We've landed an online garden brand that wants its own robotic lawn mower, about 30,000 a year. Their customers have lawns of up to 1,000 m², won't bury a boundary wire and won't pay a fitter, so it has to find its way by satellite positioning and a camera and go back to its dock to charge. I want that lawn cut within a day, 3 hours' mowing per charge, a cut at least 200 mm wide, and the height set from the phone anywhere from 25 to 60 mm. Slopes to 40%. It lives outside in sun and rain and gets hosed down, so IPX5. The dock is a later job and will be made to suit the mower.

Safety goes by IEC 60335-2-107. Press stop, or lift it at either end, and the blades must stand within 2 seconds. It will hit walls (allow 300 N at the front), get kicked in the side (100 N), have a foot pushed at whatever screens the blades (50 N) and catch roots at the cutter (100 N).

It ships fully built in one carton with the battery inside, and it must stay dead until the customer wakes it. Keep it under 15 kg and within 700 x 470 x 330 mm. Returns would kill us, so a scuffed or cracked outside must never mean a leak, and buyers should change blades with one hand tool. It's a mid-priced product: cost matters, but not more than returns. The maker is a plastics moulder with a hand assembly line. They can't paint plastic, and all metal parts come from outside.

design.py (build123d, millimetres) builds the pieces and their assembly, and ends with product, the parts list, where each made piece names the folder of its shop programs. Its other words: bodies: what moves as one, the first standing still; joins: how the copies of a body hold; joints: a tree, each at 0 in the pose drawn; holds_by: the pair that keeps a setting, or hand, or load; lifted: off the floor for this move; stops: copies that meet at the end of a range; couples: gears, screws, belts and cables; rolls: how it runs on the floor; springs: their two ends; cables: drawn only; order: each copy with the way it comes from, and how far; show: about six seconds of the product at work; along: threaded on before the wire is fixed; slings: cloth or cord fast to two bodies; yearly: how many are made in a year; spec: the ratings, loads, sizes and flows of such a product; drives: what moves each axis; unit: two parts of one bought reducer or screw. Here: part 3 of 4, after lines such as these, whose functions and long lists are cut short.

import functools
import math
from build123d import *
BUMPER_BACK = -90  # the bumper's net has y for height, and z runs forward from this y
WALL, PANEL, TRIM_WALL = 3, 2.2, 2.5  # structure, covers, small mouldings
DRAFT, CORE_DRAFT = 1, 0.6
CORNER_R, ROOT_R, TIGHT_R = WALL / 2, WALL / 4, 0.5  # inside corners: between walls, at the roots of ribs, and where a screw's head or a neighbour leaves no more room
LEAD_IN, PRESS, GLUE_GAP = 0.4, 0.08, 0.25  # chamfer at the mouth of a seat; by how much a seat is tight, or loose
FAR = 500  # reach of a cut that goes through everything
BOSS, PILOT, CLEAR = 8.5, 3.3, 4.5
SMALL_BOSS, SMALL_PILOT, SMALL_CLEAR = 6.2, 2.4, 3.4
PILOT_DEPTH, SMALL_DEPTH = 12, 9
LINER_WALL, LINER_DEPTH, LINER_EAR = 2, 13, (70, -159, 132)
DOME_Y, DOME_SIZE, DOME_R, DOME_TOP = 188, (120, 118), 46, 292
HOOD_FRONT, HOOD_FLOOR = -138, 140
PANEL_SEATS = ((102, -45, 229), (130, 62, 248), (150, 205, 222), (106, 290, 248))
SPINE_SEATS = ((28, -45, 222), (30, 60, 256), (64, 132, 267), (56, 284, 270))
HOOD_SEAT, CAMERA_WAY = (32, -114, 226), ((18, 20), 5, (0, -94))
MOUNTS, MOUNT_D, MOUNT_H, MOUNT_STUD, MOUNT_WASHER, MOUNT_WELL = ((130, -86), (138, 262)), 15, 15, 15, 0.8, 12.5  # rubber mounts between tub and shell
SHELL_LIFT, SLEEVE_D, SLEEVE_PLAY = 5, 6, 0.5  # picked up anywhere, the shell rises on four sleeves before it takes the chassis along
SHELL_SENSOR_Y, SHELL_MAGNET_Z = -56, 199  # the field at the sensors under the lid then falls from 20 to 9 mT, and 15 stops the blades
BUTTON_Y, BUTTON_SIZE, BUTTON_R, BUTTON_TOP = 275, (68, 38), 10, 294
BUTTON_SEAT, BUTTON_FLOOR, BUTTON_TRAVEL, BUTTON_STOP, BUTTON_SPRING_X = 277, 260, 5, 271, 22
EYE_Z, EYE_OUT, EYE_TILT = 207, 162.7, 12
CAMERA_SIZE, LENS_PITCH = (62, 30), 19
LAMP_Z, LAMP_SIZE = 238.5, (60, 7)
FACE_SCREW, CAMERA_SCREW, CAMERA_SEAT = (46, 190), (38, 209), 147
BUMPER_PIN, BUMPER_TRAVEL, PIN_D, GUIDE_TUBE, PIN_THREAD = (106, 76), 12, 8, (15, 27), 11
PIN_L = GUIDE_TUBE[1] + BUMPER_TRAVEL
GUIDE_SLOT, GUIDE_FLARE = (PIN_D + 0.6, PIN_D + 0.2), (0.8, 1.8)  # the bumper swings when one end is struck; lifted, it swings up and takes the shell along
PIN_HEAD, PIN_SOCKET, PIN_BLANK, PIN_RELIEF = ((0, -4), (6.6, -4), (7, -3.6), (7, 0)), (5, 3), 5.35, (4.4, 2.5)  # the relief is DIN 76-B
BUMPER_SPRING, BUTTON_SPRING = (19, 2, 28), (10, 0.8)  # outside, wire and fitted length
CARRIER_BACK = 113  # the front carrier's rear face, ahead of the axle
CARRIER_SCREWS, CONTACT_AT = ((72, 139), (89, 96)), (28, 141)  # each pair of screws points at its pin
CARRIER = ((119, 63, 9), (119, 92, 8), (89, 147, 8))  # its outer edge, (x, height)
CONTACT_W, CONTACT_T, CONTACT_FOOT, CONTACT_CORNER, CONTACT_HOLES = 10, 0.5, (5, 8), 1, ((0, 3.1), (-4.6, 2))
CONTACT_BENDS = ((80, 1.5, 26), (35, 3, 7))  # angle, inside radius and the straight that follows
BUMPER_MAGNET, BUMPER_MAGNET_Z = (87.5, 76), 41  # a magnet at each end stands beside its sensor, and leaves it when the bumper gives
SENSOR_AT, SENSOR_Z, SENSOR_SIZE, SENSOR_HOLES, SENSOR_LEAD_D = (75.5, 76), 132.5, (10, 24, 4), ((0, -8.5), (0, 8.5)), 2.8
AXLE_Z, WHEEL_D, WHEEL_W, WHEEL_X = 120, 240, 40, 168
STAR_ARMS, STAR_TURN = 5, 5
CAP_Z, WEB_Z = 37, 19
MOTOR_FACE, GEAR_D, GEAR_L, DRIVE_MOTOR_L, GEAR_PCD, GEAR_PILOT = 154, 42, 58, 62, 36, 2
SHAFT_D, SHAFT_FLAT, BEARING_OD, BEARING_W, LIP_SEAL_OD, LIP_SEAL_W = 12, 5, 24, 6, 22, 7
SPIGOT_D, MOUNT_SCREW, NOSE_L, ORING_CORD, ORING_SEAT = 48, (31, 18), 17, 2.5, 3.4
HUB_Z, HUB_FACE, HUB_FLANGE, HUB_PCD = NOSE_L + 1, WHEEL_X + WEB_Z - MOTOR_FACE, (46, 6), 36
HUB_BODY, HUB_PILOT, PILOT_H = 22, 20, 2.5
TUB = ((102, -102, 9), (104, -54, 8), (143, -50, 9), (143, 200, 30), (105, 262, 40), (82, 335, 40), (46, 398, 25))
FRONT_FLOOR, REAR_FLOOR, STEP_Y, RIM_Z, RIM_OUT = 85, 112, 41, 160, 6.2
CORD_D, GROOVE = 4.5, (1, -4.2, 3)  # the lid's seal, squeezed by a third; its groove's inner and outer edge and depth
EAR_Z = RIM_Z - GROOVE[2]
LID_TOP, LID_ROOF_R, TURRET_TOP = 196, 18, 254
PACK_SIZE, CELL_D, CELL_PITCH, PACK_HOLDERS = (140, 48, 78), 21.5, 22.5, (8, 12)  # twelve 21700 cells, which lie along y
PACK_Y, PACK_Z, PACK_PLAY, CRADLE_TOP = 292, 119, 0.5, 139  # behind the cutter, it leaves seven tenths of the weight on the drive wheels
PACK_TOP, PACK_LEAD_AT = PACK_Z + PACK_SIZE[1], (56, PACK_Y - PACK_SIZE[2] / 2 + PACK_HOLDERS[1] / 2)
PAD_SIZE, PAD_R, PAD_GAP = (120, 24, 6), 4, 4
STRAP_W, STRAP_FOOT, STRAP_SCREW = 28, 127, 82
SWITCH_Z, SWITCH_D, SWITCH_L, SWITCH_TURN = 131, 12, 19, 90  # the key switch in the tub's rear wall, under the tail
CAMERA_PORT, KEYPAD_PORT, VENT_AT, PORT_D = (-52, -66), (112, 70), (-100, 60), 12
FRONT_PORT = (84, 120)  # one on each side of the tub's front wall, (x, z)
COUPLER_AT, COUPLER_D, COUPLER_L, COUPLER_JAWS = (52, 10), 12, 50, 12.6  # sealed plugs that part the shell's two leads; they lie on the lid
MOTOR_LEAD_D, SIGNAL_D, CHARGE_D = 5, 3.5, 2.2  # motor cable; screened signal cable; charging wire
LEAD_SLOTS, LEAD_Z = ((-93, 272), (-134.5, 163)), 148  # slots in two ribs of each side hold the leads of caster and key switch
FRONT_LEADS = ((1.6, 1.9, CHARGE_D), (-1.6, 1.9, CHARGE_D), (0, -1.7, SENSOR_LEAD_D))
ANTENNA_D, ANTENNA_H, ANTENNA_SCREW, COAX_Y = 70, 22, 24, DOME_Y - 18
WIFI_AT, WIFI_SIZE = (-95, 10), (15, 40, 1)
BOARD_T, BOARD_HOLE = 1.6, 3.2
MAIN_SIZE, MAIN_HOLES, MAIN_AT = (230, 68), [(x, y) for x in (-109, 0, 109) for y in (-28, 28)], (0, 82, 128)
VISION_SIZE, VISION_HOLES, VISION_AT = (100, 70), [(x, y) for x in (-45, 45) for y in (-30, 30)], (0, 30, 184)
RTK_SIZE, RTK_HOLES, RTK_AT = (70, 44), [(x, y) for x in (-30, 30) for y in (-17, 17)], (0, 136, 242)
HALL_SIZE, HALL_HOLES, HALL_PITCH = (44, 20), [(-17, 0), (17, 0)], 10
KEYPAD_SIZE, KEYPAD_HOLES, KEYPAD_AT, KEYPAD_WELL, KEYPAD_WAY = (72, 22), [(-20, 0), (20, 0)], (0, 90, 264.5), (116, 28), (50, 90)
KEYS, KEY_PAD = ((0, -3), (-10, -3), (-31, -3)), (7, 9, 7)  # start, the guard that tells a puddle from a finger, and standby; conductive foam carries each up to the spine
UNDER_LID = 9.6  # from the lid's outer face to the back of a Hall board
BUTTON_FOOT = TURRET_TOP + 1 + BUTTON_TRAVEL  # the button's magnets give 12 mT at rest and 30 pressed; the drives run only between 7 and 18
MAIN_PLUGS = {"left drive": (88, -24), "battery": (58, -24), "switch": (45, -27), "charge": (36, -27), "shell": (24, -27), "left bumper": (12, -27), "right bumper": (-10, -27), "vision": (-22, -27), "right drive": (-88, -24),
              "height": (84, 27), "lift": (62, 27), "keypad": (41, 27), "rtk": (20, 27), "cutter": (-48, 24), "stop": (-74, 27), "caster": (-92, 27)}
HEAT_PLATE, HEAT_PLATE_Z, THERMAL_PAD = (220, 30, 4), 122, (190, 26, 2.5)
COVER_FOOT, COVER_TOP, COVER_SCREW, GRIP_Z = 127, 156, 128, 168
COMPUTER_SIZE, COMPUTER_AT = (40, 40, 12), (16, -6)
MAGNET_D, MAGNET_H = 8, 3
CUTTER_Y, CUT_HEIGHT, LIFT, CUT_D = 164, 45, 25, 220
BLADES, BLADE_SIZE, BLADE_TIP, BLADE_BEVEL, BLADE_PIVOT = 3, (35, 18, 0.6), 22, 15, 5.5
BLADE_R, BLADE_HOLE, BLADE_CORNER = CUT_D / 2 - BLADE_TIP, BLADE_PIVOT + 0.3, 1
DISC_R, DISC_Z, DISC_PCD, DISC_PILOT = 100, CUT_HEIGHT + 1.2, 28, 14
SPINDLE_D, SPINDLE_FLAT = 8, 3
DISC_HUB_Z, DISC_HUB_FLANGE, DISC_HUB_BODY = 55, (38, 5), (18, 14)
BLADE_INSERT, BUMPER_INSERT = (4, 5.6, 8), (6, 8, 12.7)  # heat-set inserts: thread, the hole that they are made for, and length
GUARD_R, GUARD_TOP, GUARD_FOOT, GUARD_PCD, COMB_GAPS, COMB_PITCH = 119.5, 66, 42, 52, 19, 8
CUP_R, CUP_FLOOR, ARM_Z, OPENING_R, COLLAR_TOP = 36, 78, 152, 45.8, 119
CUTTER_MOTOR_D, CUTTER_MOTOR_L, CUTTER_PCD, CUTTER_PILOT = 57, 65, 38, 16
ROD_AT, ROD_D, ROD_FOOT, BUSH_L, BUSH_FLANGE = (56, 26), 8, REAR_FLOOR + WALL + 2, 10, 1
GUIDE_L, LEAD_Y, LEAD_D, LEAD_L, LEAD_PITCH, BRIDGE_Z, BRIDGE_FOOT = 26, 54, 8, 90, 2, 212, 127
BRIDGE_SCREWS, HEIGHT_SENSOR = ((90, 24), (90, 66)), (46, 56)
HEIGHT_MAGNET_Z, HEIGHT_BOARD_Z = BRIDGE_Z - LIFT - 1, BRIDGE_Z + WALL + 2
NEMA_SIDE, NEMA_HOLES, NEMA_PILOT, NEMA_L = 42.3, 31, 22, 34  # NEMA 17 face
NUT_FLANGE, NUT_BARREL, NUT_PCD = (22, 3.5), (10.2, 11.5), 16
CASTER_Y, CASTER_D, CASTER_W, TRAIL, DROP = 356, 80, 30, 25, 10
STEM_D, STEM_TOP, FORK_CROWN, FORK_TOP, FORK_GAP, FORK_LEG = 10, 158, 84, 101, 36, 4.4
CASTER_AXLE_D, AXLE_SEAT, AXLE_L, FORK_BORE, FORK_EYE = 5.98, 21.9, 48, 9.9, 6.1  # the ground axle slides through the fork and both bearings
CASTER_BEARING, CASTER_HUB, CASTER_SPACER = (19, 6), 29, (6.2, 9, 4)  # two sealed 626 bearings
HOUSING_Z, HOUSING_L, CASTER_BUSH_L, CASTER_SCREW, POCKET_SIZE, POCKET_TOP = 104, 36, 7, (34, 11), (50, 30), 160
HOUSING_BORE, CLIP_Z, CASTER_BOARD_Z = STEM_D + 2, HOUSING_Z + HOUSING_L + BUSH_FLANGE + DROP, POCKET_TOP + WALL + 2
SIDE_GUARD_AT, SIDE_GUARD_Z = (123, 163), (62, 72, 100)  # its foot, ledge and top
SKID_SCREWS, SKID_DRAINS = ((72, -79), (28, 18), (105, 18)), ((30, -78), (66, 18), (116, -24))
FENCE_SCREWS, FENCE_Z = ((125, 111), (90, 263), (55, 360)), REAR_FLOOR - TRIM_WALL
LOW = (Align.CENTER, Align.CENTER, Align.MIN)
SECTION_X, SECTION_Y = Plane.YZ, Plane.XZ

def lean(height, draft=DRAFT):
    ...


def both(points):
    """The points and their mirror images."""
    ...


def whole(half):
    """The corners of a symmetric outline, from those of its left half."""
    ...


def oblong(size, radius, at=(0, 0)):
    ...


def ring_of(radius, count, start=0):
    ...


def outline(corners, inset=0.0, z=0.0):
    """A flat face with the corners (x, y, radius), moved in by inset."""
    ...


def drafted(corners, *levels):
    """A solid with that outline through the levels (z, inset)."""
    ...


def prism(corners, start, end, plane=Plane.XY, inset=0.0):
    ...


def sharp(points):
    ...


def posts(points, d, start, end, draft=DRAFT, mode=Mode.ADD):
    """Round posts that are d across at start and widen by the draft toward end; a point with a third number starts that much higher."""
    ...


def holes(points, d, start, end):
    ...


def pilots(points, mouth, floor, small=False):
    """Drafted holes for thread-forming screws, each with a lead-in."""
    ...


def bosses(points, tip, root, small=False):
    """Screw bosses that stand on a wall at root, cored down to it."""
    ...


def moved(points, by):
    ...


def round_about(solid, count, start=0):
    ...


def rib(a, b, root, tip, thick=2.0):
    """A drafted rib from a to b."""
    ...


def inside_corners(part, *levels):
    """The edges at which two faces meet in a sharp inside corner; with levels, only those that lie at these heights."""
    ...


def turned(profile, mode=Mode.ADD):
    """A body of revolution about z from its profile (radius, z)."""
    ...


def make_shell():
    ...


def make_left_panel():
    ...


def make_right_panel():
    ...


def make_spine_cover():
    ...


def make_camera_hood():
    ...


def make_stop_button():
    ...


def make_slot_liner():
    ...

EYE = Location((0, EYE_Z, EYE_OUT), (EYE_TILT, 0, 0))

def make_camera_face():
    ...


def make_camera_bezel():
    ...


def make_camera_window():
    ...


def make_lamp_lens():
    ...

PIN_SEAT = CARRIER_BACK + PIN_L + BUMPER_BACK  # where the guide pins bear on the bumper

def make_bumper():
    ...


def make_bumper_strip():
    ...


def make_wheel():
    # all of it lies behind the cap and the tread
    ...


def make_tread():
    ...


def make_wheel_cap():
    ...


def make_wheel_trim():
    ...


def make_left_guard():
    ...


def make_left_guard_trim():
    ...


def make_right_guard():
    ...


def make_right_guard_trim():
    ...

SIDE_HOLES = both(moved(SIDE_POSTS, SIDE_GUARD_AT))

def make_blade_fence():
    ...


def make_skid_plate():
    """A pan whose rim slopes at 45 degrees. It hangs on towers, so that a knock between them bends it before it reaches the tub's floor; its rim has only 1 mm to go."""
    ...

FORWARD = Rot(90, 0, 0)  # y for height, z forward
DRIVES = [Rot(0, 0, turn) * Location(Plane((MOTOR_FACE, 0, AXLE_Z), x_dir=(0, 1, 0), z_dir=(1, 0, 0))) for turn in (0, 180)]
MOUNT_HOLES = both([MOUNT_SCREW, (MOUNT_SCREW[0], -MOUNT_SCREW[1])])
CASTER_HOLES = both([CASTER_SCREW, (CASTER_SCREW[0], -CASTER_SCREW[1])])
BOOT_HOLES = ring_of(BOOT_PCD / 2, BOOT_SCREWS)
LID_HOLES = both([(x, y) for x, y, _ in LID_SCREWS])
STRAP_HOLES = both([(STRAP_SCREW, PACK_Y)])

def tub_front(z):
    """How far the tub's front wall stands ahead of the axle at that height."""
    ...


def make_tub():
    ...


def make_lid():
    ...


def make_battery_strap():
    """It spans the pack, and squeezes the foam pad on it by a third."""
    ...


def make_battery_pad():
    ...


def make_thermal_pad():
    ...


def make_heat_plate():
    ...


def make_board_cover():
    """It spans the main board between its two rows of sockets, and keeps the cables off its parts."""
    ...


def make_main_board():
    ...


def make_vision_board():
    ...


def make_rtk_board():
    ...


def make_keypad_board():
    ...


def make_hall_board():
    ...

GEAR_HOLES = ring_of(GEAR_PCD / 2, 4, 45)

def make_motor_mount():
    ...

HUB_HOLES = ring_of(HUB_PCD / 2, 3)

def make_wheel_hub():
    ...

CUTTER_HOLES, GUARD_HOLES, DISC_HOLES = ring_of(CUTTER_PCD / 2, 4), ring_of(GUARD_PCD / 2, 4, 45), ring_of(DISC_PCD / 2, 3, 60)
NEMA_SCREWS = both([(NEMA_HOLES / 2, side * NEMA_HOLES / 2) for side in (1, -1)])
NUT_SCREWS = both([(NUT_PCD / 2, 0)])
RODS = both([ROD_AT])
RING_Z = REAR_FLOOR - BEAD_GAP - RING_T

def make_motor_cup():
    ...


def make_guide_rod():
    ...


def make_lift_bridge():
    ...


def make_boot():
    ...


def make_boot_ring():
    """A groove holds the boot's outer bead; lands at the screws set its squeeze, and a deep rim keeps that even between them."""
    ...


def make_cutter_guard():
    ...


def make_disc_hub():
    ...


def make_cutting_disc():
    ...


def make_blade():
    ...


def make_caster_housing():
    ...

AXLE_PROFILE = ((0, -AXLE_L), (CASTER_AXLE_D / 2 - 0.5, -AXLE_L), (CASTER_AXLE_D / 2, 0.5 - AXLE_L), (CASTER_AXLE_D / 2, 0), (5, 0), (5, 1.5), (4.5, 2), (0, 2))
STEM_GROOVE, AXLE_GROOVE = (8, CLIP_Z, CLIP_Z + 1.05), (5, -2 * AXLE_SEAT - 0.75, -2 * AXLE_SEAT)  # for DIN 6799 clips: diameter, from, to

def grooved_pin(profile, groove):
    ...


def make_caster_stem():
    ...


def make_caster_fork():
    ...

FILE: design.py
def make_caster_wheel():
    r, w, hub, (bearing_d, bearing_w) = CASTER_D / 2, CASTER_W / 2, CASTER_HUB / 2, CASTER_BEARING
    seat = (bearing_d - PRESS) / 2
    half = [(r, 0, 0), (r - 0.3, w - 5, 20), (r - 1.4, w, 1), (r - 3.6, w, 0), (r - 4, 1.5, 1), (seat + 2.7, 1.5, 1), (seat + 2.4, hub, 0),
            (seat + LEAD_IN, hub, 0), (seat, hub - LEAD_IN, 0), (seat, hub - bearing_w, 0), (seat - 1, hub - bearing_w, 0)]
    with BuildPart() as wheel:
        turned([*half, (seat - 1.15, 0, 0), *((a, -z, radius) for a, z, radius in reversed(half[1:]))])
    return wheel.part


def make_caster_axle():
    return grooved_pin(AXLE_PROFILE, AXLE_GROOVE)


# ---------------------------------------------------------------- front carrier; y for height, z forward
CARRIER_FRONT, CARRIER_RIBS, GUIDE_END = CARRIER_BACK + WALL, CARRIER_BACK + 12, CARRIER_BACK + GUIDE_TUBE[1]
CARRIER_RIB_ENDS = (BUMPER_PIN, (69.1, 117), (110.6, 104), (69.2, 96))
SENSOR_SCREWS = both(moved(SENSOR_HOLES, SENSOR_AT))


def make_front_carrier():
    pins, contacts = both([BUMPER_PIN]), both([CONTACT_AT])
    foot, bar = CARRIER[0][1], CONTACT_AT[1] - 7
    edge = [*whole(CARRIER), *reversed(whole([(68, foot, 3), (68, bar - 10, 8), (58, bar, 8)]))]  # an arch that leaves the nose slot clear
    with BuildPart() as carrier:
        add(drafted(edge, (CARRIER_BACK, 0), (CARRIER_RIBS, 0.2)))
        add(drafted(edge, (CARRIER_FRONT, 2.3), (CARRIER_RIBS, 2.1)), mode=Mode.SUBTRACT)
        add(prism(oblong((2 * CONTACT_AT[0] + 52, 30), 0, (0, CONTACT_AT[1])), CARRIER_FRONT, FAR), mode=Mode.SUBTRACT)
        posts(pins, GUIDE_TUBE[0], GUIDE_END, CARRIER_BACK + 1, CORE_DRAFT)  # the guides, whose end faces stop the bumper
        with Locations(pins):  # wings on which the springs stand
            add(round_about(rib((6.5, 0), (BUMPER_SPRING[0] / 2 + 0.8, 0), CARRIER_BACK + 1, GUIDE_END, 2.8), 4))
        for end in ((CARRIER[0][0] - 1, BUMPER_PIN[1]), (BUMPER_PIN[0], foot + 1)):  # two of them are tied to the rim
            add([rib(pin, point, CARRIER_BACK + 1, CARRIER_RIBS, 3.2) for pin, point in zip(pins, both([end]))])
        # ribs take a knock from each guide to a collar round its lower screw, and on to both edges
        collars = both(CARRIER_SCREWS[1:])
        add([rib(collar, end, CARRIER_BACK + 1, CARRIER_RIBS, 2.6) for point in CARRIER_RIB_ENDS for collar, end in zip(collars, both([point]))])
        posts(collars, 14.5, CARRIER_RIBS, CARRIER_BACK + 1)
        posts(collars, 9.5, CARRIER_RIBS, CARRIER_FRONT, -DRAFT, Mode.SUBTRACT)
        fillet(inside_corners(carrier.part).filter_by(lambda edge: abs((edge % 0.5).Z) > 0.9 and (edge @ 0.5).Y > collars[0][1] - 8), CORNER_R)
        fillet(inside_corners(carrier.part, CARRIER_FRONT), TIGHT_R)
        wider, taller = GUIDE_FLARE
        slot = lambda z, way: outline(oblong((GUIDE_SLOT[0] + 2 * wider * abs(way), GUIDE_SLOT[1] + (taller + 0.3) * abs(way)), PIN_D / 2, (0, way * (taller - 0.3) / 2)), z=z).outer_wire()
        with Locations(pins):
            add(Solid.make_loft([slot(CARRIER_BACK, -1), slot((CARRIER_BACK + GUIDE_END) / 2, 0), slot(GUIDE_END, 1)], ruled=True), mode=Mode.SUBTRACT)
        # a rib behind the top bar runs on down both legs, past the lower screws
        add(rib((-58, CONTACT_AT[1]), (58, CONTACT_AT[1]), CARRIER_BACK + 1, CARRIER_BACK - 9, 2.4))
        add([rib((side * 56.5, CONTACT_AT[1]), (side * 71, 123), CARRIER_BACK + 1, CARRIER_BACK - 8, 2.4) for side in (1, -1)])
        add([rib((side * 70.5, 126), (side * 70.5, foot + 8), CARRIER_BACK + 1, CARRIER_BACK - 8.5, 3) for side in (1, -1)])
        fillet(inside_corners(carrier.part, CARRIER_BACK), ROOT_R)
        holes(both(CARRIER_SCREWS), CLEAR, CARRIER_BACK, CARRIER_FRONT)
        holes(both([FRONT_PORT]), PORT_D, CARRIER_BACK, CARRIER_FRONT)
        for x, y in contacts:  # ledges on which the contacts rest, sprung, until the dock lifts them
            add(drafted(oblong((CONTACT_W, 8), 0, (x, y - 10)), (CARRIER_BACK, 0), (CARRIER_FRONT, 0.1)))
            add(drafted(oblong((CONTACT_W - 2, 2.8), 0, (x, y - 12.1)), (CARRIER_FRONT - 1, 0), (CARRIER_FRONT + 8, 0.2)))
        bosses(SENSOR_SCREWS, SENSOR_Z, CARRIER_FRONT, small=True)
        posts(contacts, SMALL_BOSS, CARRIER_FRONT - SMALL_DEPTH, CARRIER_BACK + 1)
        pilots(contacts, CARRIER_FRONT, CARRIER_FRONT - SMALL_DEPTH, small=True)
        posts(moved(contacts, (0, CONTACT_HOLES[1][0])), CONTACT_HOLES[1][1] - 0.2, CARRIER_FRONT + 1.5, CARRIER_FRONT - 1, 0)  # keep the contacts from turning
    return carrier.part


def make_bumper_pin():
    r, neck, run_out, tip = PIN_D / 2, PIN_RELIEF[0] / 2, PIN_L + PIN_RELIEF[1], PIN_L + PIN_THREAD
    with BuildPart() as pin:
        turned([*PIN_HEAD, (r, 0), (r, PIN_L), (neck, PIN_L), (neck, run_out), (3, run_out), (3, tip), (0, tip)])  # M6, with a relief so that the shoulder seats
        with BuildSketch(Plane.XY.offset(PIN_HEAD[0][1])):
            RegularPolygon(PIN_SOCKET[0] / 2, 6, major_radius=False)
        extrude(amount=PIN_SOCKET[1], mode=Mode.SUBTRACT)
    return pin.part


def make_charging_contact():
    above, below = CONTACT_FOOT
    with BuildPart() as contact:
        with BuildSketch(SECTION_X):
            with BuildLine():
                leg = Line((above, CONTACT_T / 2), (-below, CONTACT_T / 2))
                for angle, radius, length in CONTACT_BENDS:
                    bend = JernArc(leg @ 1, leg % 1, radius + CONTACT_T / 2, -angle)
                    leg = Line(bend @ 1, bend @ 1 + (bend % 1) * length)
            trace(line_width=CONTACT_T)
        extrude(amount=CONTACT_W / 2, both=True)
        across = contact.edges().filter_by(lambda edge: abs(edge.length - CONTACT_T) < 1e-6)
        fillet(across.group_by(Axis.Y)[-1] + across.group_by(Axis.Z)[-1], CONTACT_CORNER)
        for y, d in CONTACT_HOLES:
            holes([(0, y)], d, 0, CONTACT_T)
    return contact.part


def coil(outside, wire, length):
    with BuildPart() as spring:
        Cylinder(outside / 2, length, align=LOW)
        Cylinder(outside / 2 - wire, length, align=LOW, mode=Mode.SUBTRACT)
    return spring.part


def make_bumper_spring():
    return coil(*BUMPER_SPRING)


def make_button_spring():
    return coil(*BUTTON_SPRING, BUTTON_TOP - TRIM_WALL - BUTTON_FLOOR)


# ---------------------------------------------------------------- bought units
SHAFT_END = HUB_FACE + PILOT_H - 0.2
CUTTER_FACE, STEPPER_FACE = CUP_FLOOR + WALL, BRIDGE_Z + WALL

SPINDLE_END, SHAFT_TAPPED = DISC_HUB_Z - PILOT_H + 0.2 - CUTTER_FACE, 10


def make_gear_motor():
    r, back = GEAR_D / 2, -GEAR_L - DRIVE_MOTOR_L
    with BuildPart() as case:
        turned([(0, back), (r - 2, back), (r, back + 2), (r, back + 14), (r - 0.6, back + 14), (r - 0.6, -GEAR_L), (r, -GEAR_L), (r, -0.5), (r - 0.5, 0),
                (BEARING_OD / 2 - 0.12, 0), (BEARING_OD / 2 - 0.12, GEAR_PILOT), (10, GEAR_PILOT), (10, 0), (0, 0)])
        holes([(0, 0)], SHAFT_D + 0.06, -20, 0)
        holes(GEAR_HOLES, 3, -6, 0)
    return case.part


def flatted_shaft(d, flat, root, shoulder, tip, tapped):
    """A shaft that ends in two flats and a tapped hole. Its tip has a lead-in of 30 degrees for the lip seal, and its shoulders are broken."""
    r, way = d / 2, math.copysign(1, tip - root)
    with BuildPart() as shaft:
        turned([(0, root), (r, root), (r, tip - 1.3 * way), (r - 0.75, tip), (0, tip)])
        for side in (1, -1):
            add(prism(sharp([(side * x, z) for x, z in ((flat, tip), (flat, shoulder), (r - 0.2, shoulder), (r + 0.2, shoulder - 0.7 * way), (r + 0.2, tip))]), -d, d, SECTION_Y), mode=Mode.SUBTRACT)
        holes([(0, 0)], tapped, tip, tip - SHAFT_TAPPED * way)
    return shaft.part


def make_gear_motor_shaft():
    return flatted_shaft(SHAFT_D, SHAFT_FLAT, -19.9, HUB_Z, SHAFT_END, 5)


def make_cutter_motor():
    r, top = CUTTER_MOTOR_D / 2, CUTTER_MOTOR_L
    with BuildPart() as case:
        turned([(0, -2), (CUTTER_PILOT / 2, -2), (CUTTER_PILOT / 2, 0), (r, 0), (r, 8), (r - 0.5, 8), (r - 0.5, top - 16), (r, top - 16), (r, top, 2), (0, top)])
        holes([(0, 0)], SPINDLE_D + 0.06, -2, 30)
        holes(CUTTER_HOLES, 4, 0, 7)
    return case.part


def make_cutter_spindle():
    return flatted_shaft(SPINDLE_D, SPINDLE_FLAT, 29.9, DISC_HUB_Z + DISC_HUB_BODY[1] - CUTTER_FACE, SPINDLE_END, 4)


def make_lift_motor():
    with BuildPart() as case:
        for start, end, corner in ((0, 8, 4.5), (8, NEMA_L - 9, 6), (NEMA_L - 9, NEMA_L, 4.5)):
            with BuildSketch(Plane.XY.offset(start)) as section:
                Rectangle(NEMA_SIDE, NEMA_SIDE)
                chamfer(section.vertices(), corner)
            extrude(amount=end - start)
        posts([(0, 0)], NEMA_PILOT, -2, 1, 0)
        holes([(0, 0)], LEAD_D + 0.06, -2, 20)
        holes(NEMA_SCREWS, 3, 0, 4.5)
    return case.part


def make_lead_screw():
    with BuildPart() as lead_screw:
        posts([(0, 0)], LEAD_D, -LEAD_L, 19.9, 0)
        chamfer(lead_screw.edges().group_by(Axis.Z)[0], 0.8)
    return lead_screw.part


def make_lead_nut():
    with BuildPart() as nut:
        posts([(0, 0)], NUT_FLANGE[0], 0, NUT_FLANGE[1], 0)
        posts([(0, 0)], NUT_BARREL[0], 0, -NUT_BARREL[1], 0)
        holes([(0, 0)], LEAD_D + 0.06, -NUT_BARREL[1], NUT_FLANGE[1])
        holes(NUT_SCREWS, 3, 0, NUT_FLANGE[1])
    return nut.part


def make_battery_pack():
    (length, width, height), (foot, head) = PACK_SIZE, PACK_HOLDERS
    with BuildPart() as pack:
        for start, end in ((0, foot), (height - head, height)):  # cell holders; the longer one carries the protection board
            add(prism(oblong((length, width), 8), start, end))
        posts([((k - 2.5) * CELL_PITCH, side * CELL_PITCH / 2) for k in range(6) for side in (1, -1)], CELL_D, 1, height - 1, 0)
        add(prism(oblong((length - 16, 2), 0, (0, width / 2 - 1)), 1, height - 1))  # its insulating cover
    return pack.part


def make_bumper_sensor():
    with BuildPart() as sensor:
        add(prism(oblong(SENSOR_SIZE[:2], 2), 0, SENSOR_SIZE[2]))
        holes(SENSOR_HOLES, BOARD_HOLE, 0, SENSOR_SIZE[2])
    return sensor.part


def make_main_switch():
    """z runs outward from the wall's outer face."""
    r = SWITCH_D / 2
    with BuildPart() as switch:
        turned([(0, -SWITCH_L), (r - 0.8, -SWITCH_L), (r - 0.8, -12), (r, -12), (r, 0), (8, 0), (8, 1.2), (7, 2.5), (4, 2.5), (4, -7), (4.8, -7), (4.8, -9), (0, -9)])
    return switch.part


def make_switch_key():
    """The lock's barrel with the key in it, turned to "on"."""
    with BuildPart() as key:
        turned([(0, -8.95), (4.75, -8.95), (4.75, -7.05), (3.95, -7.05), (3.95, 2.5), (0, 2.5)])
        add(prism([(-2.2, 2, 0), (2.2, 2, 0), (2.2, 6, 0), (8, 9, 3), (8, 21, 4), (-8, 21, 4), (-8, 9, 3), (-2.2, 6, 0)], -0.9, 0.9, SECTION_Y))
    return key.part


def make_switch_nut():
    with BuildPart() as nut:
        add(prism(sharp(ring_of(14 / math.sqrt(3), 6)), 0, 2.5))
        holes([(0, 0)], SWITCH_D, 0, 2.5)
    return nut.part


def make_lead_coupler():
    r, end = COUPLER_D / 2, COUPLER_L / 2
    half = [(r - 0.6, 0.4), (r, 1), (r, end - 10), (SIGNAL_D / 2 + 1.2, end), (SIGNAL_D / 2, end)]
    return of_revolution([*((a, -z) for a, z in reversed(half)), *half])


def make_key_pad():
    with BuildPart() as pad:
        Box(*KEY_PAD, align=LOW)
    return pad.part


def make_camera_module():
    plate, front = CAMERA_SEAT - 2, EYE.position.Z - 5
    with BuildPart() as camera:
        add(prism(oblong((2 * CAMERA_SCREW[0] + 8, 26), 4, (0, CAMERA_SCREW[1])), plate, CAMERA_SEAT))
        add(prism(oblong((CAMERA_SIZE[0] - 4, CAMERA_SIZE[1] - 4), 3, (0, EYE_Z)), -HOOD_FRONT + 1, front - 3))
        add(prism(oblong((LAMP_SIZE[0] - 10, LAMP_Z + 2 - EYE_Z), 2, (0, (LAMP_Z + 2 + EYE_Z) / 2)), plate, CAMERA_SEAT))
        posts([(k * 10, LAMP_Z - 1) for k in range(-2, 3)], 4, CAMERA_SEAT + 10, plate + 1, 0)  # work lamps
        with Locations(EYE):
            lenses = [(k * LENS_PITCH, 0) for k in (-1, 0, 1)]
            posts(lenses, 14, -1, -12, 0)
            posts(lenses, 11, -1, -3.5, -45, Mode.SUBTRACT)
        holes(both([CAMERA_SCREW]), SMALL_CLEAR, plate, CAMERA_SEAT)
    return camera.part


def make_vision_computer():
    length, width, height = COMPUTER_SIZE
    with BuildPart() as module:
        Box(length, width, 5, align=LOW)
        with GridLocations(4.8, 0, 9, 1):
            Box(1.4, width, height, align=LOW)  # fins of its heat sink
    return module.part


def make_gnss_antenna():
    with BuildPart() as antenna:
        turned([(0, 0), (ANTENNA_D / 2, 0), (ANTENNA_D / 2 - 1, ANTENNA_H, 8), (0, ANTENNA_H)])
        holes(both([(ANTENNA_SCREW, 0)]), 3, 0, 5)
    return antenna.part


def make_wifi_antenna():
    with BuildPart() as antenna:
        Box(*WIFI_SIZE, align=(Align.CENTER, Align.CENTER, Align.MAX))
    return antenna.part


def make_lid_seal():
    path = outline(whole(TUB), (GROOVE[0] + GROOVE[1]) / 2).outer_wire()
    with BuildPart() as cord:
        with BuildSketch(Plane(path @ 0, z_dir=path % 0)):
            Circle(CORD_D / 2)
        sweep(path=path)
    return cord.part


# ---------------------------------------------------------------- standard parts, to their sizes
def of_revolution(profile):
    with BuildPart() as part:
        turned(profile)
    return part.part


def sleeve(bore, outside, length):
    return of_revolution([(bore / 2, 0), (outside / 2, 0), (outside / 2, length), (bore / 2, length)])


@functools.cache
def make_tapping_screw(d, length):
    head, height = 1.9 * d, 0.83 * d
    with BuildPart() as screw:
        turned([(0, -length), (0.1 * d, -length), (d / 2, 0.8 * d - length), (d / 2, 0), (head / 2, 0), (head / 2, 0.58 * height), (head / 3, height), (0, height)])
        add([prism(oblong(size, 0), 0.45 * height, height) for size in ((d, d / 5), (d / 5, d))], mode=Mode.SUBTRACT)
    return screw.part


def hex_socket(across, mouth, depth):
    extrude(Plane.XY.offset(mouth) * outline(sharp(ring_of(across / math.sqrt(3), 6))), -depth, mode=Mode.SUBTRACT)


@functools.cache
def make_button_screw(d, length):
    head, height = 1.9 * d, 0.55 * d
    with BuildPart() as screw:
        turned([(0, -length), (0.38 * d, -length), (d / 2, 0.12 * d - length), (d / 2, 0), (head / 2, 0), (head / 2, 0.15 * height), (0.45 * head, 0.4 * height), (0.22 * head, height), (0, height)])
        hex_socket((d + 1) / 2, height, 0.6 * height)
    return screw.part


@functools.cache
def make_cap_screw(length):
    with BuildPart() as screw:  # M3
        turned([(0, -length), (1.15, -length), (1.5, 0.35 - length), (1.5, 0), (2.75, 0), (2.75, 2.7), (2.5, 3), (0, 3)])
        hex_socket(2.5, 3, 1.6)
    return screw.part


def make_blade_screw():
    shoulder = DISC_Z - CUT_HEIGHT
    with BuildPart() as screw:  # M4, 10 over all
        turned([(0, -6 - shoulder), (1.55, -6 - shoulder), (2, -5.5 - shoulder), (2, -shoulder), (BLADE_PIVOT / 2, -shoulder), (BLADE_PIVOT / 2, 0), (5, 0), (5, 1.4), (3.5, 2.8), (0, 2.8)])
        hex_socket(2.5, 2.8, 2)
    return screw.part


def make_e_clip(groove, outside, thick):
    with BuildPart() as clip:
        with BuildSketch():
            Circle(outside / 2)
            Circle(groove / 2, mode=Mode.SUBTRACT)
            Rectangle(outside, 0.82 * groove, align=(Align.MIN, Align.CENTER), mode=Mode.SUBTRACT)
        extrude(amount=thick)
    return clip.part


def make_flanged_bush(bore, flange, length):
    r, outside, foot = bore / 2, (bore + 2 + PRESS) / 2, BUSH_FLANGE - length
    return of_revolution([(r, foot), (r + 0.55, foot), (outside, foot + 0.8), (outside, 0), (flange / 2, 0), (flange / 2, BUSH_FLANGE), (r + 0.3, BUSH_FLANGE), (r, BUSH_FLANGE - 0.3)])


def make_lip_seal(d):
    """Its back is at z = 0. It is fitted with its lip toward the wet, so that a jet presses the lip on, and the shaft enters from its back."""
    r, outer, w = d / 2, LIP_SEAL_OD / 2, LIP_SEAL_W
    return of_revolution([(outer - 0.4, 0), (outer, 0.7), (outer, w - 0.7), (outer - 0.4, w), (outer - 1.4, w), (outer - 1.4, 2), (r + 2.1, 2), (r + 2.5, w - 1.4), (r + 1.6, w - 0.4), (r, 5), (r + 1.5, 2), (r + 1.5, 0)])


def make_o_ring():
    with BuildPart() as ring:
        Torus((SPIGOT_D + ORING_CORD) / 2, ORING_CORD / 2)
    return ring.part


def make_magnet():
    r = MAGNET_D / 2
    return of_revolution([(0, 0), (r - 0.15, 0), (r, 0.2), (r, MAGNET_H - 0.2), (r - 0.15, MAGNET_H), (0, MAGNET_H)])


def make_insert(d, hole, length):
    return of_revolution([(d / 2, 0), (hole / 2, 0), (hole / 2, -length), (d / 2, -length)])  # its knurl stands 0.35 proud of this, melted into the boss


def make_cable_seal(leads):
    r = PORT_D / 2 + 0.6  # its neck is squeezed in the hole
    with BuildPart() as seal:
        turned([(0, 2), (8, 2, 0.8), (8, 0), (r, 0), (r, -WALL), (r + 0.7, -WALL), (r - 1, -WALL - 2), (0, -WALL - 2)])
        for x, y, d in leads:
            holes([(x, y)], d, -WALL - 2, 2)
    return seal.part


def make_vent():
    r = PORT_D / 2 + 0.35
    return of_revolution([(0, 5), (8.5, 5, 1.5), (8.5, 0), (r, 0), (r, -WALL), (r + 0.6, -WALL), (r - 0.8, -WALL - 2), (4, -WALL - 2), (4, 2), (0, 2)])


def make_shell_mount():
    with BuildPart() as mount:
        posts([(0, 0)], MOUNT_D, 0, MOUNT_H, 0)
        posts([(0, 0)], 4, -MOUNT_STUD, MOUNT_H + MOUNT_STUD, 0)
    return mount.part


def make_lock_nut():
    with BuildPart() as nut:  # M4
        add(prism(sharp(ring_of(7 / math.sqrt(3), 6)), 0, 3.2))
        turned([(0, 3.2), (3.3, 3.2), (3.3, 4.5), (2.8, 5), (0, 5)])
        holes([(0, 0)], 4, 0, 5)
    return nut.part


TERMINAL_T, TERMINAL_L, TERMINAL_AXIS, WAVE_T = 0.75, 15, 2.15, 0.5


def make_ring_terminal():
    with BuildPart() as terminal:
        with BuildSketch():
            Circle(2.85)
            Rectangle(5.5, 2.8, align=(Align.MIN, Align.CENTER))
            Circle(1.6, mode=Mode.SUBTRACT)
        extrude(amount=TERMINAL_T)
        with Locations(SECTION_X):
            posts([(0, TERMINAL_AXIS)], 4.3, 5, TERMINAL_L, 0)
            holes([(0, TERMINAL_AXIS)], 2.4, 7, TERMINAL_L)
    return terminal.part


# ---------------------------------------------------------------- places
FLIP = Rot(180, 0, 0)
SIDES = (1, -1)
CUTTER, CASTER, BUTTON, CRADLE = (Pos(0, y, 0) for y in (CUTTER_Y, CASTER_Y, BUTTON_Y, PACK_Y))
SWITCH = Pos(0, TUB[-1][1] - lean(RIM_Z - SWITCH_Z), SWITCH_Z) * Rot(-90 - DRAFT, 0, 0)
LIP = Pos(0, BUMPER_BACK, 0) * FORWARD
SHAFTS = [drive * Rot(0, 0, STAR_TURN) for drive in DRIVES]
WHEELS = [shaft * Pos(0, 0, WHEEL_X - MOTOR_FACE) for shaft in SHAFTS]
GUARDS = [Pos(side * SIDE_GUARD_AT[0], SIDE_GUARD_AT[1], 0) for side in SIDES]
PIVOTS = [CUTTER * Rot(0, 0, 360 * k / BLADES) * Pos(BLADE_R, 0, 0) for k in range(BLADES)]
CASTER_AXLE = CASTER * Pos(0, TRAIL, CASTER_D / 2) * Rot(0, 90, 0)
# caster, cutting height, shell and stop button; a Hall board's plug opens toward its +y
HALL_BOARDS = [CASTER * Pos(0, 0, CASTER_BOARD_Z) * Rot(0, 0, 180), CUTTER * Pos(*HEIGHT_SENSOR, HEIGHT_BOARD_Z) * Rot(0, 0, 180),
               Pos(0, SHELL_SENSOR_Y, LID_TOP - UNDER_LID), BUTTON * Pos(0, 0, TURRET_TOP - UNDER_LID) * Rot(0, 0, 180)]
MAIN_BOARD, KEYPAD_BOARD, VISION_BOARD, RTK_BOARD = Pos(MAIN_AT), Pos(KEYPAD_AT), Pos(VISION_AT) * FLIP, Pos(RTK_AT) * FLIP


def down(points, z, frame=Location()):
    """Places for what points down from the level z; a point's third number is added to it."""
    return [frame * Pos(x, y, z + sum(rise)) for x, y, *rise in points]


def up(points, z, frame=Location()):
    return [place * FLIP for place in down(points, z, frame)]


def on(frames, places):
    return [frame * place for frame in frames for place in places]


def at(place, *offset):
    return [round(v, 2) for v in (place * Pos(*offset or (0, 0, 0))).position]


STUDS = down(both(MOUNTS), EAR_Z + MOUNT_H + WALL + SHELL_LIFT) + up(both(MOUNTS), EAR_Z - WALL)
HUB_ENDS = down([(0, 0)], CASTER_HUB / 2, CASTER_AXLE) + up([(0, 0)], -CASTER_HUB / 2, CASTER_AXLE)
COUPLER_Z = LID_TOP + COUPLER_D / 2


if __name__ == "__main__":
    screw, small_screw, magnet, hall_board = make_tapping_screw(4, 14), make_tapping_screw(2.9, 9.5), make_magnet(), make_hall_board()
    wheel, tread, wheel_cap, wheel_trim, wheel_hub = make_wheel(), make_tread(), make_wheel_cap(), make_wheel_trim(), make_wheel_hub()
    motor_mount, gear_motor, gear_motor_shaft, o_ring, drive_seal = make_motor_mount(), make_gear_motor(), make_gear_motor_shaft(), make_o_ring(), make_lip_seal(SHAFT_D)
    inner_ring, outer_ring, hub_washer = sleeve(SHAFT_D, 15.8, BEARING_W), sleeve(15.9, BEARING_OD, BEARING_W), sleeve(5.3, 15, 1)
    guide_rod, guide_bush, caster_bush, blade, blade_screw = make_guide_rod(), make_flanged_bush(ROD_D, 15, BUSH_L), make_flanged_bush(STEM_D, 18, CASTER_BUSH_L), make_blade(), make_blade_screw()
    blade_insert, bumper_insert, bumper_pin, bumper_spring, button_spring = make_insert(*BLADE_INSERT), make_insert(*BUMPER_INSERT), make_bumper_pin(), make_bumper_spring(), make_button_spring()
    contact, terminal, cable_seal, shell_mount = make_charging_contact(), make_ring_terminal(), make_cable_seal([(0, 0, SIGNAL_D)]), make_shell_mount()
    mount_washer, mount_nut, wave_washer, coupler, key_pad = sleeve(4.3, 9, MOUNT_WASHER), make_lock_nut(), sleeve(3.2, 7, WAVE_T), make_lead_coupler(), make_key_pad()
    caster_inner, caster_outer, caster_spacer = sleeve(6, 10.2, CASTER_BEARING[1]), sleeve(10.3, *CASTER_BEARING), sleeve(*CASTER_SPACER)
    mount_sleeve, bumper_sensor, long_screw = sleeve(4.2, SLEEVE_D, WALL + SHELL_LIFT), make_bumper_sensor(), make_tapping_screw(2.9, 13)
    assembly = Compound(children=[
        Location() * make_tub(),  # Tub-1
        MAIN_BOARD * make_main_board(),  # Main board-1
        *[place * small_screw for place in down(MAIN_HOLES, BOARD_T, MAIN_BOARD)],  # Main board screw
        Pos(*MAIN_AT[:2], HEAT_PLATE_Z) * make_heat_plate(),  # Heat plate-1
        Pos(*MAIN_AT[:2], HEAT_PLATE_Z + HEAT_PLATE[2]) * make_thermal_pad(),  # Thermal pad-1
        Pos(*MAIN_AT[:2], 0) * make_board_cover(),  # Board cover-1
        *[place * screw for place in down(both([(COVER_SCREW, MAIN_AT[1])]), COVER_FOOT + WALL)],  # Board cover screw
        *[place * hall_board for place in HALL_BOARDS],  # Hall board
        *[place * small_screw for place in on(HALL_BOARDS[:2], down(HALL_HOLES, BOARD_T)) + on(HALL_BOARDS[2:], up(HALL_HOLES, 0))],  # Hall board screw
        # wheel drives
        *[place * motor_mount for place in DRIVES],  # Motor mount
        *[place * gear_motor for place in DRIVES],  # Gear motor
        *[place * gear_motor_shaft for place in SHAFTS],  # Gear motor shaft
        *[place * make_cap_screw(8) for place in on(DRIVES, down(GEAR_HOLES, WALL))],  # Gear motor screw
        *[place * Pos(0, 0, GEAR_PILOT) * outer_ring for place in DRIVES],  # Bearing outer ring
        *[place * Pos(0, 0, GEAR_PILOT) * inner_ring for place in DRIVES],  # Bearing inner ring
        *[place * Pos(0, 0, NOSE_L - LIP_SEAL_W) * drive_seal for place in DRIVES],  # Drive seal
        *[place * Pos(0, 0, -ORING_SEAT / 2) * o_ring for place in DRIVES],  # Mount O-ring
        *[place * screw for place in on(DRIVES, down(MOUNT_HOLES, WALL))],  # Motor mount screw
        *[place * wheel_hub for place in SHAFTS],  # Wheel hub
        *[place * Pos(0, 0, HUB_FACE + PILOT_H) * hub_washer for place in SHAFTS],  # Hub washer
        *[place * Pos(0, 0, HUB_FACE + PILOT_H + 1) * make_button_screw(5, 10) for place in SHAFTS],  # Hub screw
        *[place * wheel for place in WHEELS],  # Wheel
        *[place * tread for place in WHEELS],  # Tread
        *[place * make_button_screw(5, 8) for place in on(WHEELS, down(HUB_HOLES, WEB_Z + WALL))],  # Wheel screw
        *[place * wheel_cap for place in WHEELS],  # Wheel cap
        *[place * Pos(0, 0, CAP_Z + PANEL) * wheel_trim for place in WHEELS],  # Wheel trim
        # lift and cutter
        CUTTER * make_motor_cup(),  # Motor cup-1
        *[place * guide_bush for place in down(RODS, ARM_Z + GUIDE_L, CUTTER) + up(RODS, ARM_Z, CUTTER)],  # Guide bush
        *[place * guide_rod for place in down(RODS, ROD_FOOT, CUTTER)],  # Guide rod
        CUTTER * Pos(*HEIGHT_SENSOR, HEIGHT_MAGNET_Z - MAGNET_H) * magnet,  # Height magnet-1
        CUTTER * make_lift_bridge(),  # Lift bridge-1
        *[place * screw for place in down(both(BRIDGE_SCREWS), BRIDGE_FOOT + WALL, CUTTER)],  # Bridge screw
        CUTTER * Pos(0, LEAD_Y, STEPPER_FACE) * make_lift_motor(),  # Lift motor-1
        CUTTER * Pos(0, LEAD_Y, STEPPER_FACE) * make_lead_screw(),  # Lead screw-1
        CUTTER * Pos(0, LEAD_Y, ARM_Z + WALL) * make_lead_nut(),  # Lead nut-1
        *[place * make_cap_screw(6) for place in up(moved(NEMA_SCREWS, (0, LEAD_Y)), BRIDGE_Z, CUTTER)],  # Lift motor screw
        *[place * make_cap_screw(6) for place in up(moved(NUT_SCREWS, (0, LEAD_Y)), ARM_Z, CUTTER)],  # Lead nut screw
        CUTTER * Pos(0, 0, CUTTER_FACE) * make_cutter_motor(),  # Cutter motor-1
        CUTTER * Pos(0, 0, CUTTER_FACE) * make_cutter_spindle(),  # Cutter spindle-1
        *[place * make_button_screw(4, 8) for place in up(CUTTER_HOLES, CUP_FLOOR, CUTTER)],  # Cutter motor screw
        CUTTER * Pos(0, 0, CUP_FLOOR) * FLIP * make_lip_seal(SPINDLE_D),  # Spindle seal-1
        CUTTER * make_boot(),  # Boot-1
        CUTTER * make_boot_ring(),  # Boot ring-1
        *[place * long_screw for place in up(BOOT_HOLES, RING_Z, CUTTER)],  # Boot ring screw
        CUTTER * make_cutter_guard(),  # Cutter guard-1
        *[place * screw for place in up(GUARD_HOLES, GUARD_TOP - WALL, CUTTER)],  # Cutter guard screw
        CUTTER * Pos(0, 0, DISC_HUB_Z) * make_disc_hub(),  # Disc hub-1
        CUTTER * Pos(0, 0, DISC_HUB_Z - PILOT_H) * FLIP * sleeve(4.3, 12, 1),  # Spindle washer-1
        CUTTER * Pos(0, 0, DISC_HUB_Z - PILOT_H - 1) * FLIP * make_button_screw(4, 10),  # Spindle screw-1
        CUTTER * make_cutting_disc(),  # Cutting disc-1
        *[place * make_button_screw(4, 8) for place in up(DISC_HOLES, DISC_HUB_Z - WALL, CUTTER)],  # Disc screw
        *[place * Pos(0, 0, DISC_Z) * FLIP * blade_insert for place in PIVOTS],  # Blade insert
        *[place * Pos(0, 0, CUT_HEIGHT) * blade for place in PIVOTS],  # Blade
        *[place * Pos(0, 0, CUT_HEIGHT) * FLIP * blade_screw for place in PIVOTS],  # Blade screw
        # caster
        CASTER * make_caster_housing(),  # Caster housing-1
        *[place * caster_bush for place in down([(0, 0)], HOUSING_Z + HOUSING_L, CASTER) + up([(0, 0)], HOUSING_Z, CASTER)],  # Caster bush
        *[place * screw for place in up(CASTER_HOLES, REAR_FLOOR - WALL, CASTER)],  # Caster screw
        CASTER * make_caster_fork(),  # Caster fork-1
        CASTER * make_caster_stem(),  # Caster stem-1
        CASTER * Pos(0, 0, FORK_TOP) * sleeve(10.5, 20, 2),  # Thrust washer-1
        CASTER * Pos(0, 0, CLIP_Z) * make_e_clip(8, 16, 1),  # Stem clip-1
        CASTER * Pos(0, 0, STEM_TOP - MAGNET_H) * magnet,  # Lift magnet-1
        CASTER_AXLE * make_caster_wheel(),  # Caster wheel-1
        *[place * Pos(0, 0, -CASTER_BEARING[1]) * caster_outer for place in HUB_ENDS],  # Caster bearing outer ring
        *[place * Pos(0, 0, -CASTER_BEARING[1]) * caster_inner for place in HUB_ENDS],  # Caster bearing inner ring
        *[place * caster_spacer for place in HUB_ENDS],  # Caster spacer
        CASTER_AXLE * Pos(0, 0, AXLE_SEAT) * make_caster_axle(),  # Caster axle-1
        CASTER_AXLE * Pos(0, 0, -AXLE_SEAT - 0.72) * make_e_clip(5, 11, 0.7),  # Axle clip-1
        # front carrier, charging contacts and bumper
        FORWARD * make_front_carrier(),  # Front carrier-1
        *[place * screw for place in down(both(CARRIER_SCREWS), CARRIER_FRONT, FORWARD)],  # Carrier screw
        *[place * contact for place in down(both([CONTACT_AT]), CARRIER_FRONT, FORWARD)],  # Charging contact
        *[place * terminal for place in down(both([CONTACT_AT]), CARRIER_FRONT + CONTACT_T, FORWARD)],  # Ring terminal
        *[place * wave_washer for place in down(both([CONTACT_AT]), CARRIER_FRONT + CONTACT_T + TERMINAL_T, FORWARD)],  # Contact washer
        *[place * small_screw for place in down(both([CONTACT_AT]), CARRIER_FRONT + CONTACT_T + TERMINAL_T + WAVE_T, FORWARD)],  # Contact screw
        FORWARD * Pos(*FRONT_PORT, tub_front(FRONT_PORT[1])) * make_cable_seal(FRONT_LEADS),  # Triple cable seal-1
        FORWARD * Pos(-FRONT_PORT[0], FRONT_PORT[1], tub_front(FRONT_PORT[1])) * make_cable_seal([(0, 0, SENSOR_LEAD_D)]),  # Sensor cable seal-1
        *[place * bumper_sensor for place in down(both([SENSOR_AT]), SENSOR_Z, FORWARD)],  # Bumper sensor
        *[place * long_screw for place in down(SENSOR_SCREWS, SENSOR_Z + SENSOR_SIZE[2], FORWARD)],  # Bumper sensor screw
        LIP * make_bumper(),  # Bumper-1
        LIP * make_bumper_strip(),  # Bumper strip-1
        *[place * magnet for place in down(both([BUMPER_MAGNET]), BUMPER_MAGNET_Z, LIP)],  # Bumper magnet
        *[place * bumper_insert for place in up(both([BUMPER_PIN]), PIN_SEAT, LIP)],  # Bumper insert
        *[place * bumper_pin for place in down(both([BUMPER_PIN]), CARRIER_BACK, FORWARD)],  # Bumper pin
        *[place * bumper_spring for place in down(both([BUMPER_PIN]), GUIDE_END, FORWARD)],  # Bumper spring
        # lid
        Pos(0, 0, (EAR_Z + RIM_Z) / 2) * make_lid_seal(),  # Lid seal-1
        Location() * make_lid(),  # Lid-1
        *[place * screw for place in down(LID_HOLES, RIM_Z + WALL)],  # Lid screw
        *[place * cable_seal for place in down([CAMERA_PORT, KEYPAD_PORT], LID_TOP)],  # Cable seal
        *[place * FORWARD * coupler for place in down(both([COUPLER_AT]), COUPLER_Z)],  # Lead coupler
        Pos(*VENT_AT, LID_TOP) * make_vent(),  # Vent-1
        VISION_BOARD * make_vision_board(),  # Vision board-1
        *[place * small_screw for place in down(VISION_HOLES, BOARD_T, VISION_BOARD)],  # Vision board screw
        VISION_BOARD * Pos(*COMPUTER_AT, BOARD_T) * make_vision_computer(),  # Vision computer-1
        RTK_BOARD * make_rtk_board(),  # RTK board-1
        *[place * small_screw for place in down(RTK_HOLES, BOARD_T, RTK_BOARD)],  # RTK board screw
        Pos(0, DOME_Y, TURRET_TOP) * make_gnss_antenna(),  # GNSS antenna-1
        *[place * make_button_screw(3, 6) for place in up(both([(ANTENNA_SCREW, DOME_Y)]), TURRET_TOP - WALL)],  # Antenna screw
        Pos(*WIFI_AT, LID_TOP - WALL) * make_wifi_antenna(),  # Wi-Fi antenna-1
        # battery and key switch
        CRADLE * Pos(0, PACK_SIZE[2] / 2, PACK_Z + PACK_SIZE[1] / 2) * FORWARD * make_battery_pack(),  # Battery pack-1
        CRADLE * Pos(0, 0, PACK_TOP - (PAD_SIZE[2] - PAD_GAP) / 2) * make_battery_pad(),  # Battery pad-1
        CRADLE * make_battery_strap(),  # Battery strap-1
        *[place * screw for place in down(STRAP_HOLES, STRAP_FOOT + WALL)],  # Strap screw
        SWITCH * make_main_switch(),  # Main switch-1
        SWITCH * make_switch_key(),  # Switch key-1
        SWITCH * Pos(0, 0, -WALL) * FLIP * make_switch_nut(),  # Switch nut-1
        # shell, covers and camera pod
        Location() * make_shell(),  # Shell-1
        *[place * shell_mount for place in down(both(MOUNTS), EAR_Z)],  # Shell mount
        *[place * mount_sleeve for place in down(both(MOUNTS), EAR_Z + MOUNT_H)],  # Shell mount sleeve
        *[place * magnet for place in down(both([(HALL_PITCH / 2, SHELL_SENSOR_Y)]), SHELL_MAGNET_Z)],  # Shell magnet
        *[place * mount_washer for place in STUDS],  # Shell mount washer
        *[place * Pos(0, 0, MOUNT_WASHER) * mount_nut for place in STUDS],  # Shell mount nut
        Location() * make_left_panel(),  # Left panel-1
        Location() * make_right_panel(),  # Right panel-1
        *[place * small_screw for place in up(both(PANEL_SEATS), -TRIM_WALL)],  # Panel screw
        Location() * make_spine_cover(),  # Spine cover-1
        *[place * small_screw for place in up(both(SPINE_SEATS), -TRIM_WALL)],  # Spine screw
        KEYPAD_BOARD * make_keypad_board(),  # Keypad board-1
        *[place * small_screw for place in down(KEYPAD_HOLES, BOARD_T, KEYPAD_BOARD)],  # Keypad screw
        *[place * key_pad for place in down(KEYS, BOARD_T - 0.4, KEYPAD_BOARD)],  # Key pad
        BUTTON * make_stop_button(),  # Stop button-1
        *[place * magnet for place in down(both([(HALL_PITCH / 2, 0)]), BUTTON_FOOT, BUTTON)],  # Button magnet
        *[place * button_spring for place in down(both([(BUTTON_SPRING_X, 0)]), BUTTON_FLOOR, BUTTON)],  # Button spring
        FORWARD * make_slot_liner(),  # Slot liner-1
        *[place * small_screw for place in up(both([LINER_EAR]), -TRIM_WALL)],  # Liner screw
        Location() * make_camera_hood(),  # Camera hood-1
        *[place * small_screw for place in up(both([HOOD_SEAT]), -TRIM_WALL)],  # Hood screw
        FORWARD * make_camera_face(),  # Camera face-1
        *[place * small_screw for place in up(both([FACE_SCREW]), -HOOD_FRONT - PANEL - 0.45, FORWARD)],  # Face screw
        FORWARD * make_camera_module(),  # Camera module-1
        *[place * small_screw for place in up(both([CAMERA_SCREW]), CAMERA_SEAT - 2, FORWARD)],  # Camera screw
        FORWARD * EYE * make_camera_window(),  # Camera window-1
        FORWARD * EYE * make_camera_bezel(),  # Camera bezel-1
        FORWARD * make_lamp_lens(),  # Lamp lens-1
        # skid plate, fence and side guards
        Location() * make_skid_plate(),  # Skid plate-1
        *[place * screw for place in up(both(SKID_SCREWS), FRONT_FLOOR - WALL)],  # Skid plate screw
        Location() * make_blade_fence(),  # Blade fence-1

        *[place * screw for place in up(both(FENCE_SCREWS), FENCE_Z)],  # Fence screw
        GUARDS[0] * make_left_guard(),  # Left guard-1
        GUARDS[0] * make_left_guard_trim(),  # Left guard trim-1
        GUARDS[1] * make_right_guard(),  # Right guard-1
        GUARDS[1] * make_right_guard_trim(),  # Right guard trim-1
        *[place * screw for place in up(SIDE_HOLES, FENCE_Z - WALL)],  # Side guard screw
    ])


# ---------------------------------------------------------------- product
DARK, BLACK, PALE, GREEN, RED = (f"{colour} plastic" for colour in ("#48494b", "#222325", "#d5d7da", "#84c21c", "#e22a3c"))
ABOVE, BELOW, FRONT, REAR, LEFT, RIGHT = [0, 0, 1], [0, 0, -1], [0, -1, 0], [0, 1, 0], [1, 0, 0], [-1, 0, 0]


def copies(name, count, first=1):
    return [f"{name}-{k}" for k in range(first, first + count)]


def made(material, finish, *names, **more):
    return {name: {"folder": name.lower().replace(" ", "_"), "material": material, "finish": finish, **more} for name in names}


def bought(sold_as, *names, **more):
    return {name: {"bought": sold_as, **more} for name in names}


def fastener(sold_as, *names):
    return bought(sold_as, *names, material="stainless steel 304", finish="stainless steel")


def thread(points, d, start, end, male=False):
    pitch = {3: 0.5, 4: 0.7, 5: 0.8, 6: 1, SWITCH_D: 0.75}[d]
    return [{"male": male, "d": d, "pitch": pitch, "from": [x, y, start], "to": [x, y, end]} for x, y in points]


def put(names, way=None, travel=30):
    step = {"put": [names] if isinstance(names, str) else names}
    return step | {"from": way, "travel": travel} if way else step


def group(name, way, travel, *steps):
    return [{"group": name, "steps": list(steps)}, put(f"@{name}", way, travel)]


def cable(d, finish, *corners, on_shell=0):
    """A lead on the frame, in straight runs with bends of 3.3 diameters' radius; so many of its first points ride on the shell."""
    points, through = [Vector(*corner) for corner in corners], []
    for before, here, after in zip(points, points[1:], points[2:]):
        come, go = (here - before).normalized(), (after - here).normalized()
        reach = 3.3 * d * math.tan(math.radians(come.get_angle(go)) / 2)
        through += [(here - come * reach, come), (here + go * reach, go)]
    through = [(points[0], through[0][1]), *through, (points[-1], through[-1][1])]
    return {"d": d, "finish": finish, "through": [["shell" if k < on_shell else "frame", [round(v, 2) for v in point], [round(v, 3) for v in way]] for k, (point, way) in enumerate(through)]}


def into(plug, z):
    """The last run of a lead, from the height z down into its socket on the main board."""
    x, y, mouth = at(MAIN_BOARD, *MAIN_PLUGS[plug], BOARD_T + 7)
    return (x, y, z), (x, y, mouth)


def hall_lead(k, run):
    return at(HALL_BOARDS[k], 0, HALL_SIZE[1] / 2 - 1, BOARD_T + 2), at(HALL_BOARDS[k], 0, HALL_SIZE[1] / 2 + run, BOARD_T + 2)


def through_the_front(dx, dz, start, plug, side=1):
    """Through the carrier and a seal, and over the gear motor; on the left, three leads run side by side."""
    x, z, over = side * FRONT_PORT[0] + dx, FRONT_PORT[1] + dz, 152 + dz
    entry = [(px + dx, py, pz) for px, py, pz in into(plug, over)]
    return (x, start, z), (x, -62 - dz / 2, z), (x, -30 - dz / 2, over), (x, -12 + dx / 2, over), (entry[0][0], 14 + dx / 2, over), *entry


def charge_lead(k, finish, start, *corners):
    return cable(CHARGE_D, finish, TERMINALS[k], *corners, *through_the_front(*FRONT_LEADS[k][:2], start, "charge"))


def sensor_lead(side, dz, plug):
    x, z, y = side * SENSOR_AT[0], SENSOR_AT[1] + SENSOR_SIZE[1] / 2, -SENSOR_Z - SENSOR_SIZE[2] / 2
    return cable(SENSOR_LEAD_D, "black rubber", (x, y, z), (x, y, z + 8), *through_the_front(0, dz, y - 2, plug, side))


def along_the_wall(side):
    """Forward through the slots in two ribs."""
    return [(-side * x, y + run, LEAD_Z) for (x, y), runs in zip(LEAD_SLOTS, ((10, -9), (28, -20))) for run in runs]


def drive_lead(side, plug):
    """It leaves the motor's rear end, so that the drive can be drawn out through the tub's wall."""
    end = MOTOR_FACE - GEAR_L - DRIVE_MOTOR_L
    corners = [(end, -3, AXLE_Z), (end - 18, -3, AXLE_Z), (end - 18, 32, AXLE_Z), (60, 32, AXLE_Z), (60, 32, 168)]
    return cable(MOTOR_LEAD_D, "black rubber", *((side * x, y, z) for x, y, z in corners), *into(plug, 168))


def battery_lead(shift, d, finish):
    """Up from the pack, round the lift's bridge, and down into the board's keyed socket; the three leads run side by side."""
    (x, y), z, ((socket_x, socket_y, _), mouth) = PACK_LEAD_AT, 182, into("battery", 0)
    corners = ((x, y, z), (97, 243, z), (97, socket_y, z), (socket_x, socket_y, z))
    return cable(d, finish, (x + shift, y + shift, PACK_TOP), *((a + shift, b + shift, c + shift) for a, b, c in corners), (socket_x + shift, socket_y + shift, mouth[2]))


def drive_steps(k, out, back):
    # a tube backs the bearing's inner ring through the empty seat of the seal while the shaft is pressed in
    return [*group(f"drive {k}", out, 160,
                   put(f"Motor mount-{k}"), put([f"Bearing outer ring-{k}", f"Bearing inner ring-{k}"], back), put(f"Mount O-ring-{k}", back),
                   put([f"Gear motor-{k}", f"Gear motor shaft-{k}"], back, 60), put(copies("Gear motor screw", 4, 4 * k - 3), out), put(f"Drive seal-{k}", out, 40)),
            put(copies("Motor mount screw", 4, 4 * k - 3), out), put(f"Wheel hub-{k}", out), put(f"Hub washer-{k}", out), put(f"Hub screw-{k}", out)]


def wheel_steps(k, out):
    return [*group(f"wheel {k}", out, 60, put(f"Wheel-{k}"), put(f"Tread-{k}", out, 60)), put(copies("Wheel screw", 3, 3 * k - 2), out),
            *group(f"cap {k}", out, 40, put(f"Wheel cap-{k}"), put(f"Wheel trim-{k}", out))]


def turning(k):
    names = ("Gear motor shaft", "Bearing inner ring", "Wheel hub", "Hub washer", "Hub screw", "Wheel", "Tread", "Wheel cap", "Wheel trim")
    return [f"{name}-{k}" for name in names] + copies("Wheel screw", 3, 3 * k - 2)


GEAR_MOTOR = "brushless planetary gear motor 42 mm, 150:1, 21.6 V 40 W, 40 rpm, 6 N m, with Hall sensors and a shaft with two flats"
CUTTER_MOTOR = "brushless motor 57 mm, 21.6 V 70 W, 2200 rpm, 0.3 N m, with Hall sensors, two 608 bearings and a tapped shaft with two flats"
LIFT_MOTOR = "lead screw stepper motor 17 x 34, Tr8 x 2, 90 long, 1.3 A, with a tapped nut"
KEY_SWITCH = "sealed miniature key switch 12 mm, off-on, 3 A 28 V DC, IP67, with gasket and nut; the key comes out at off"
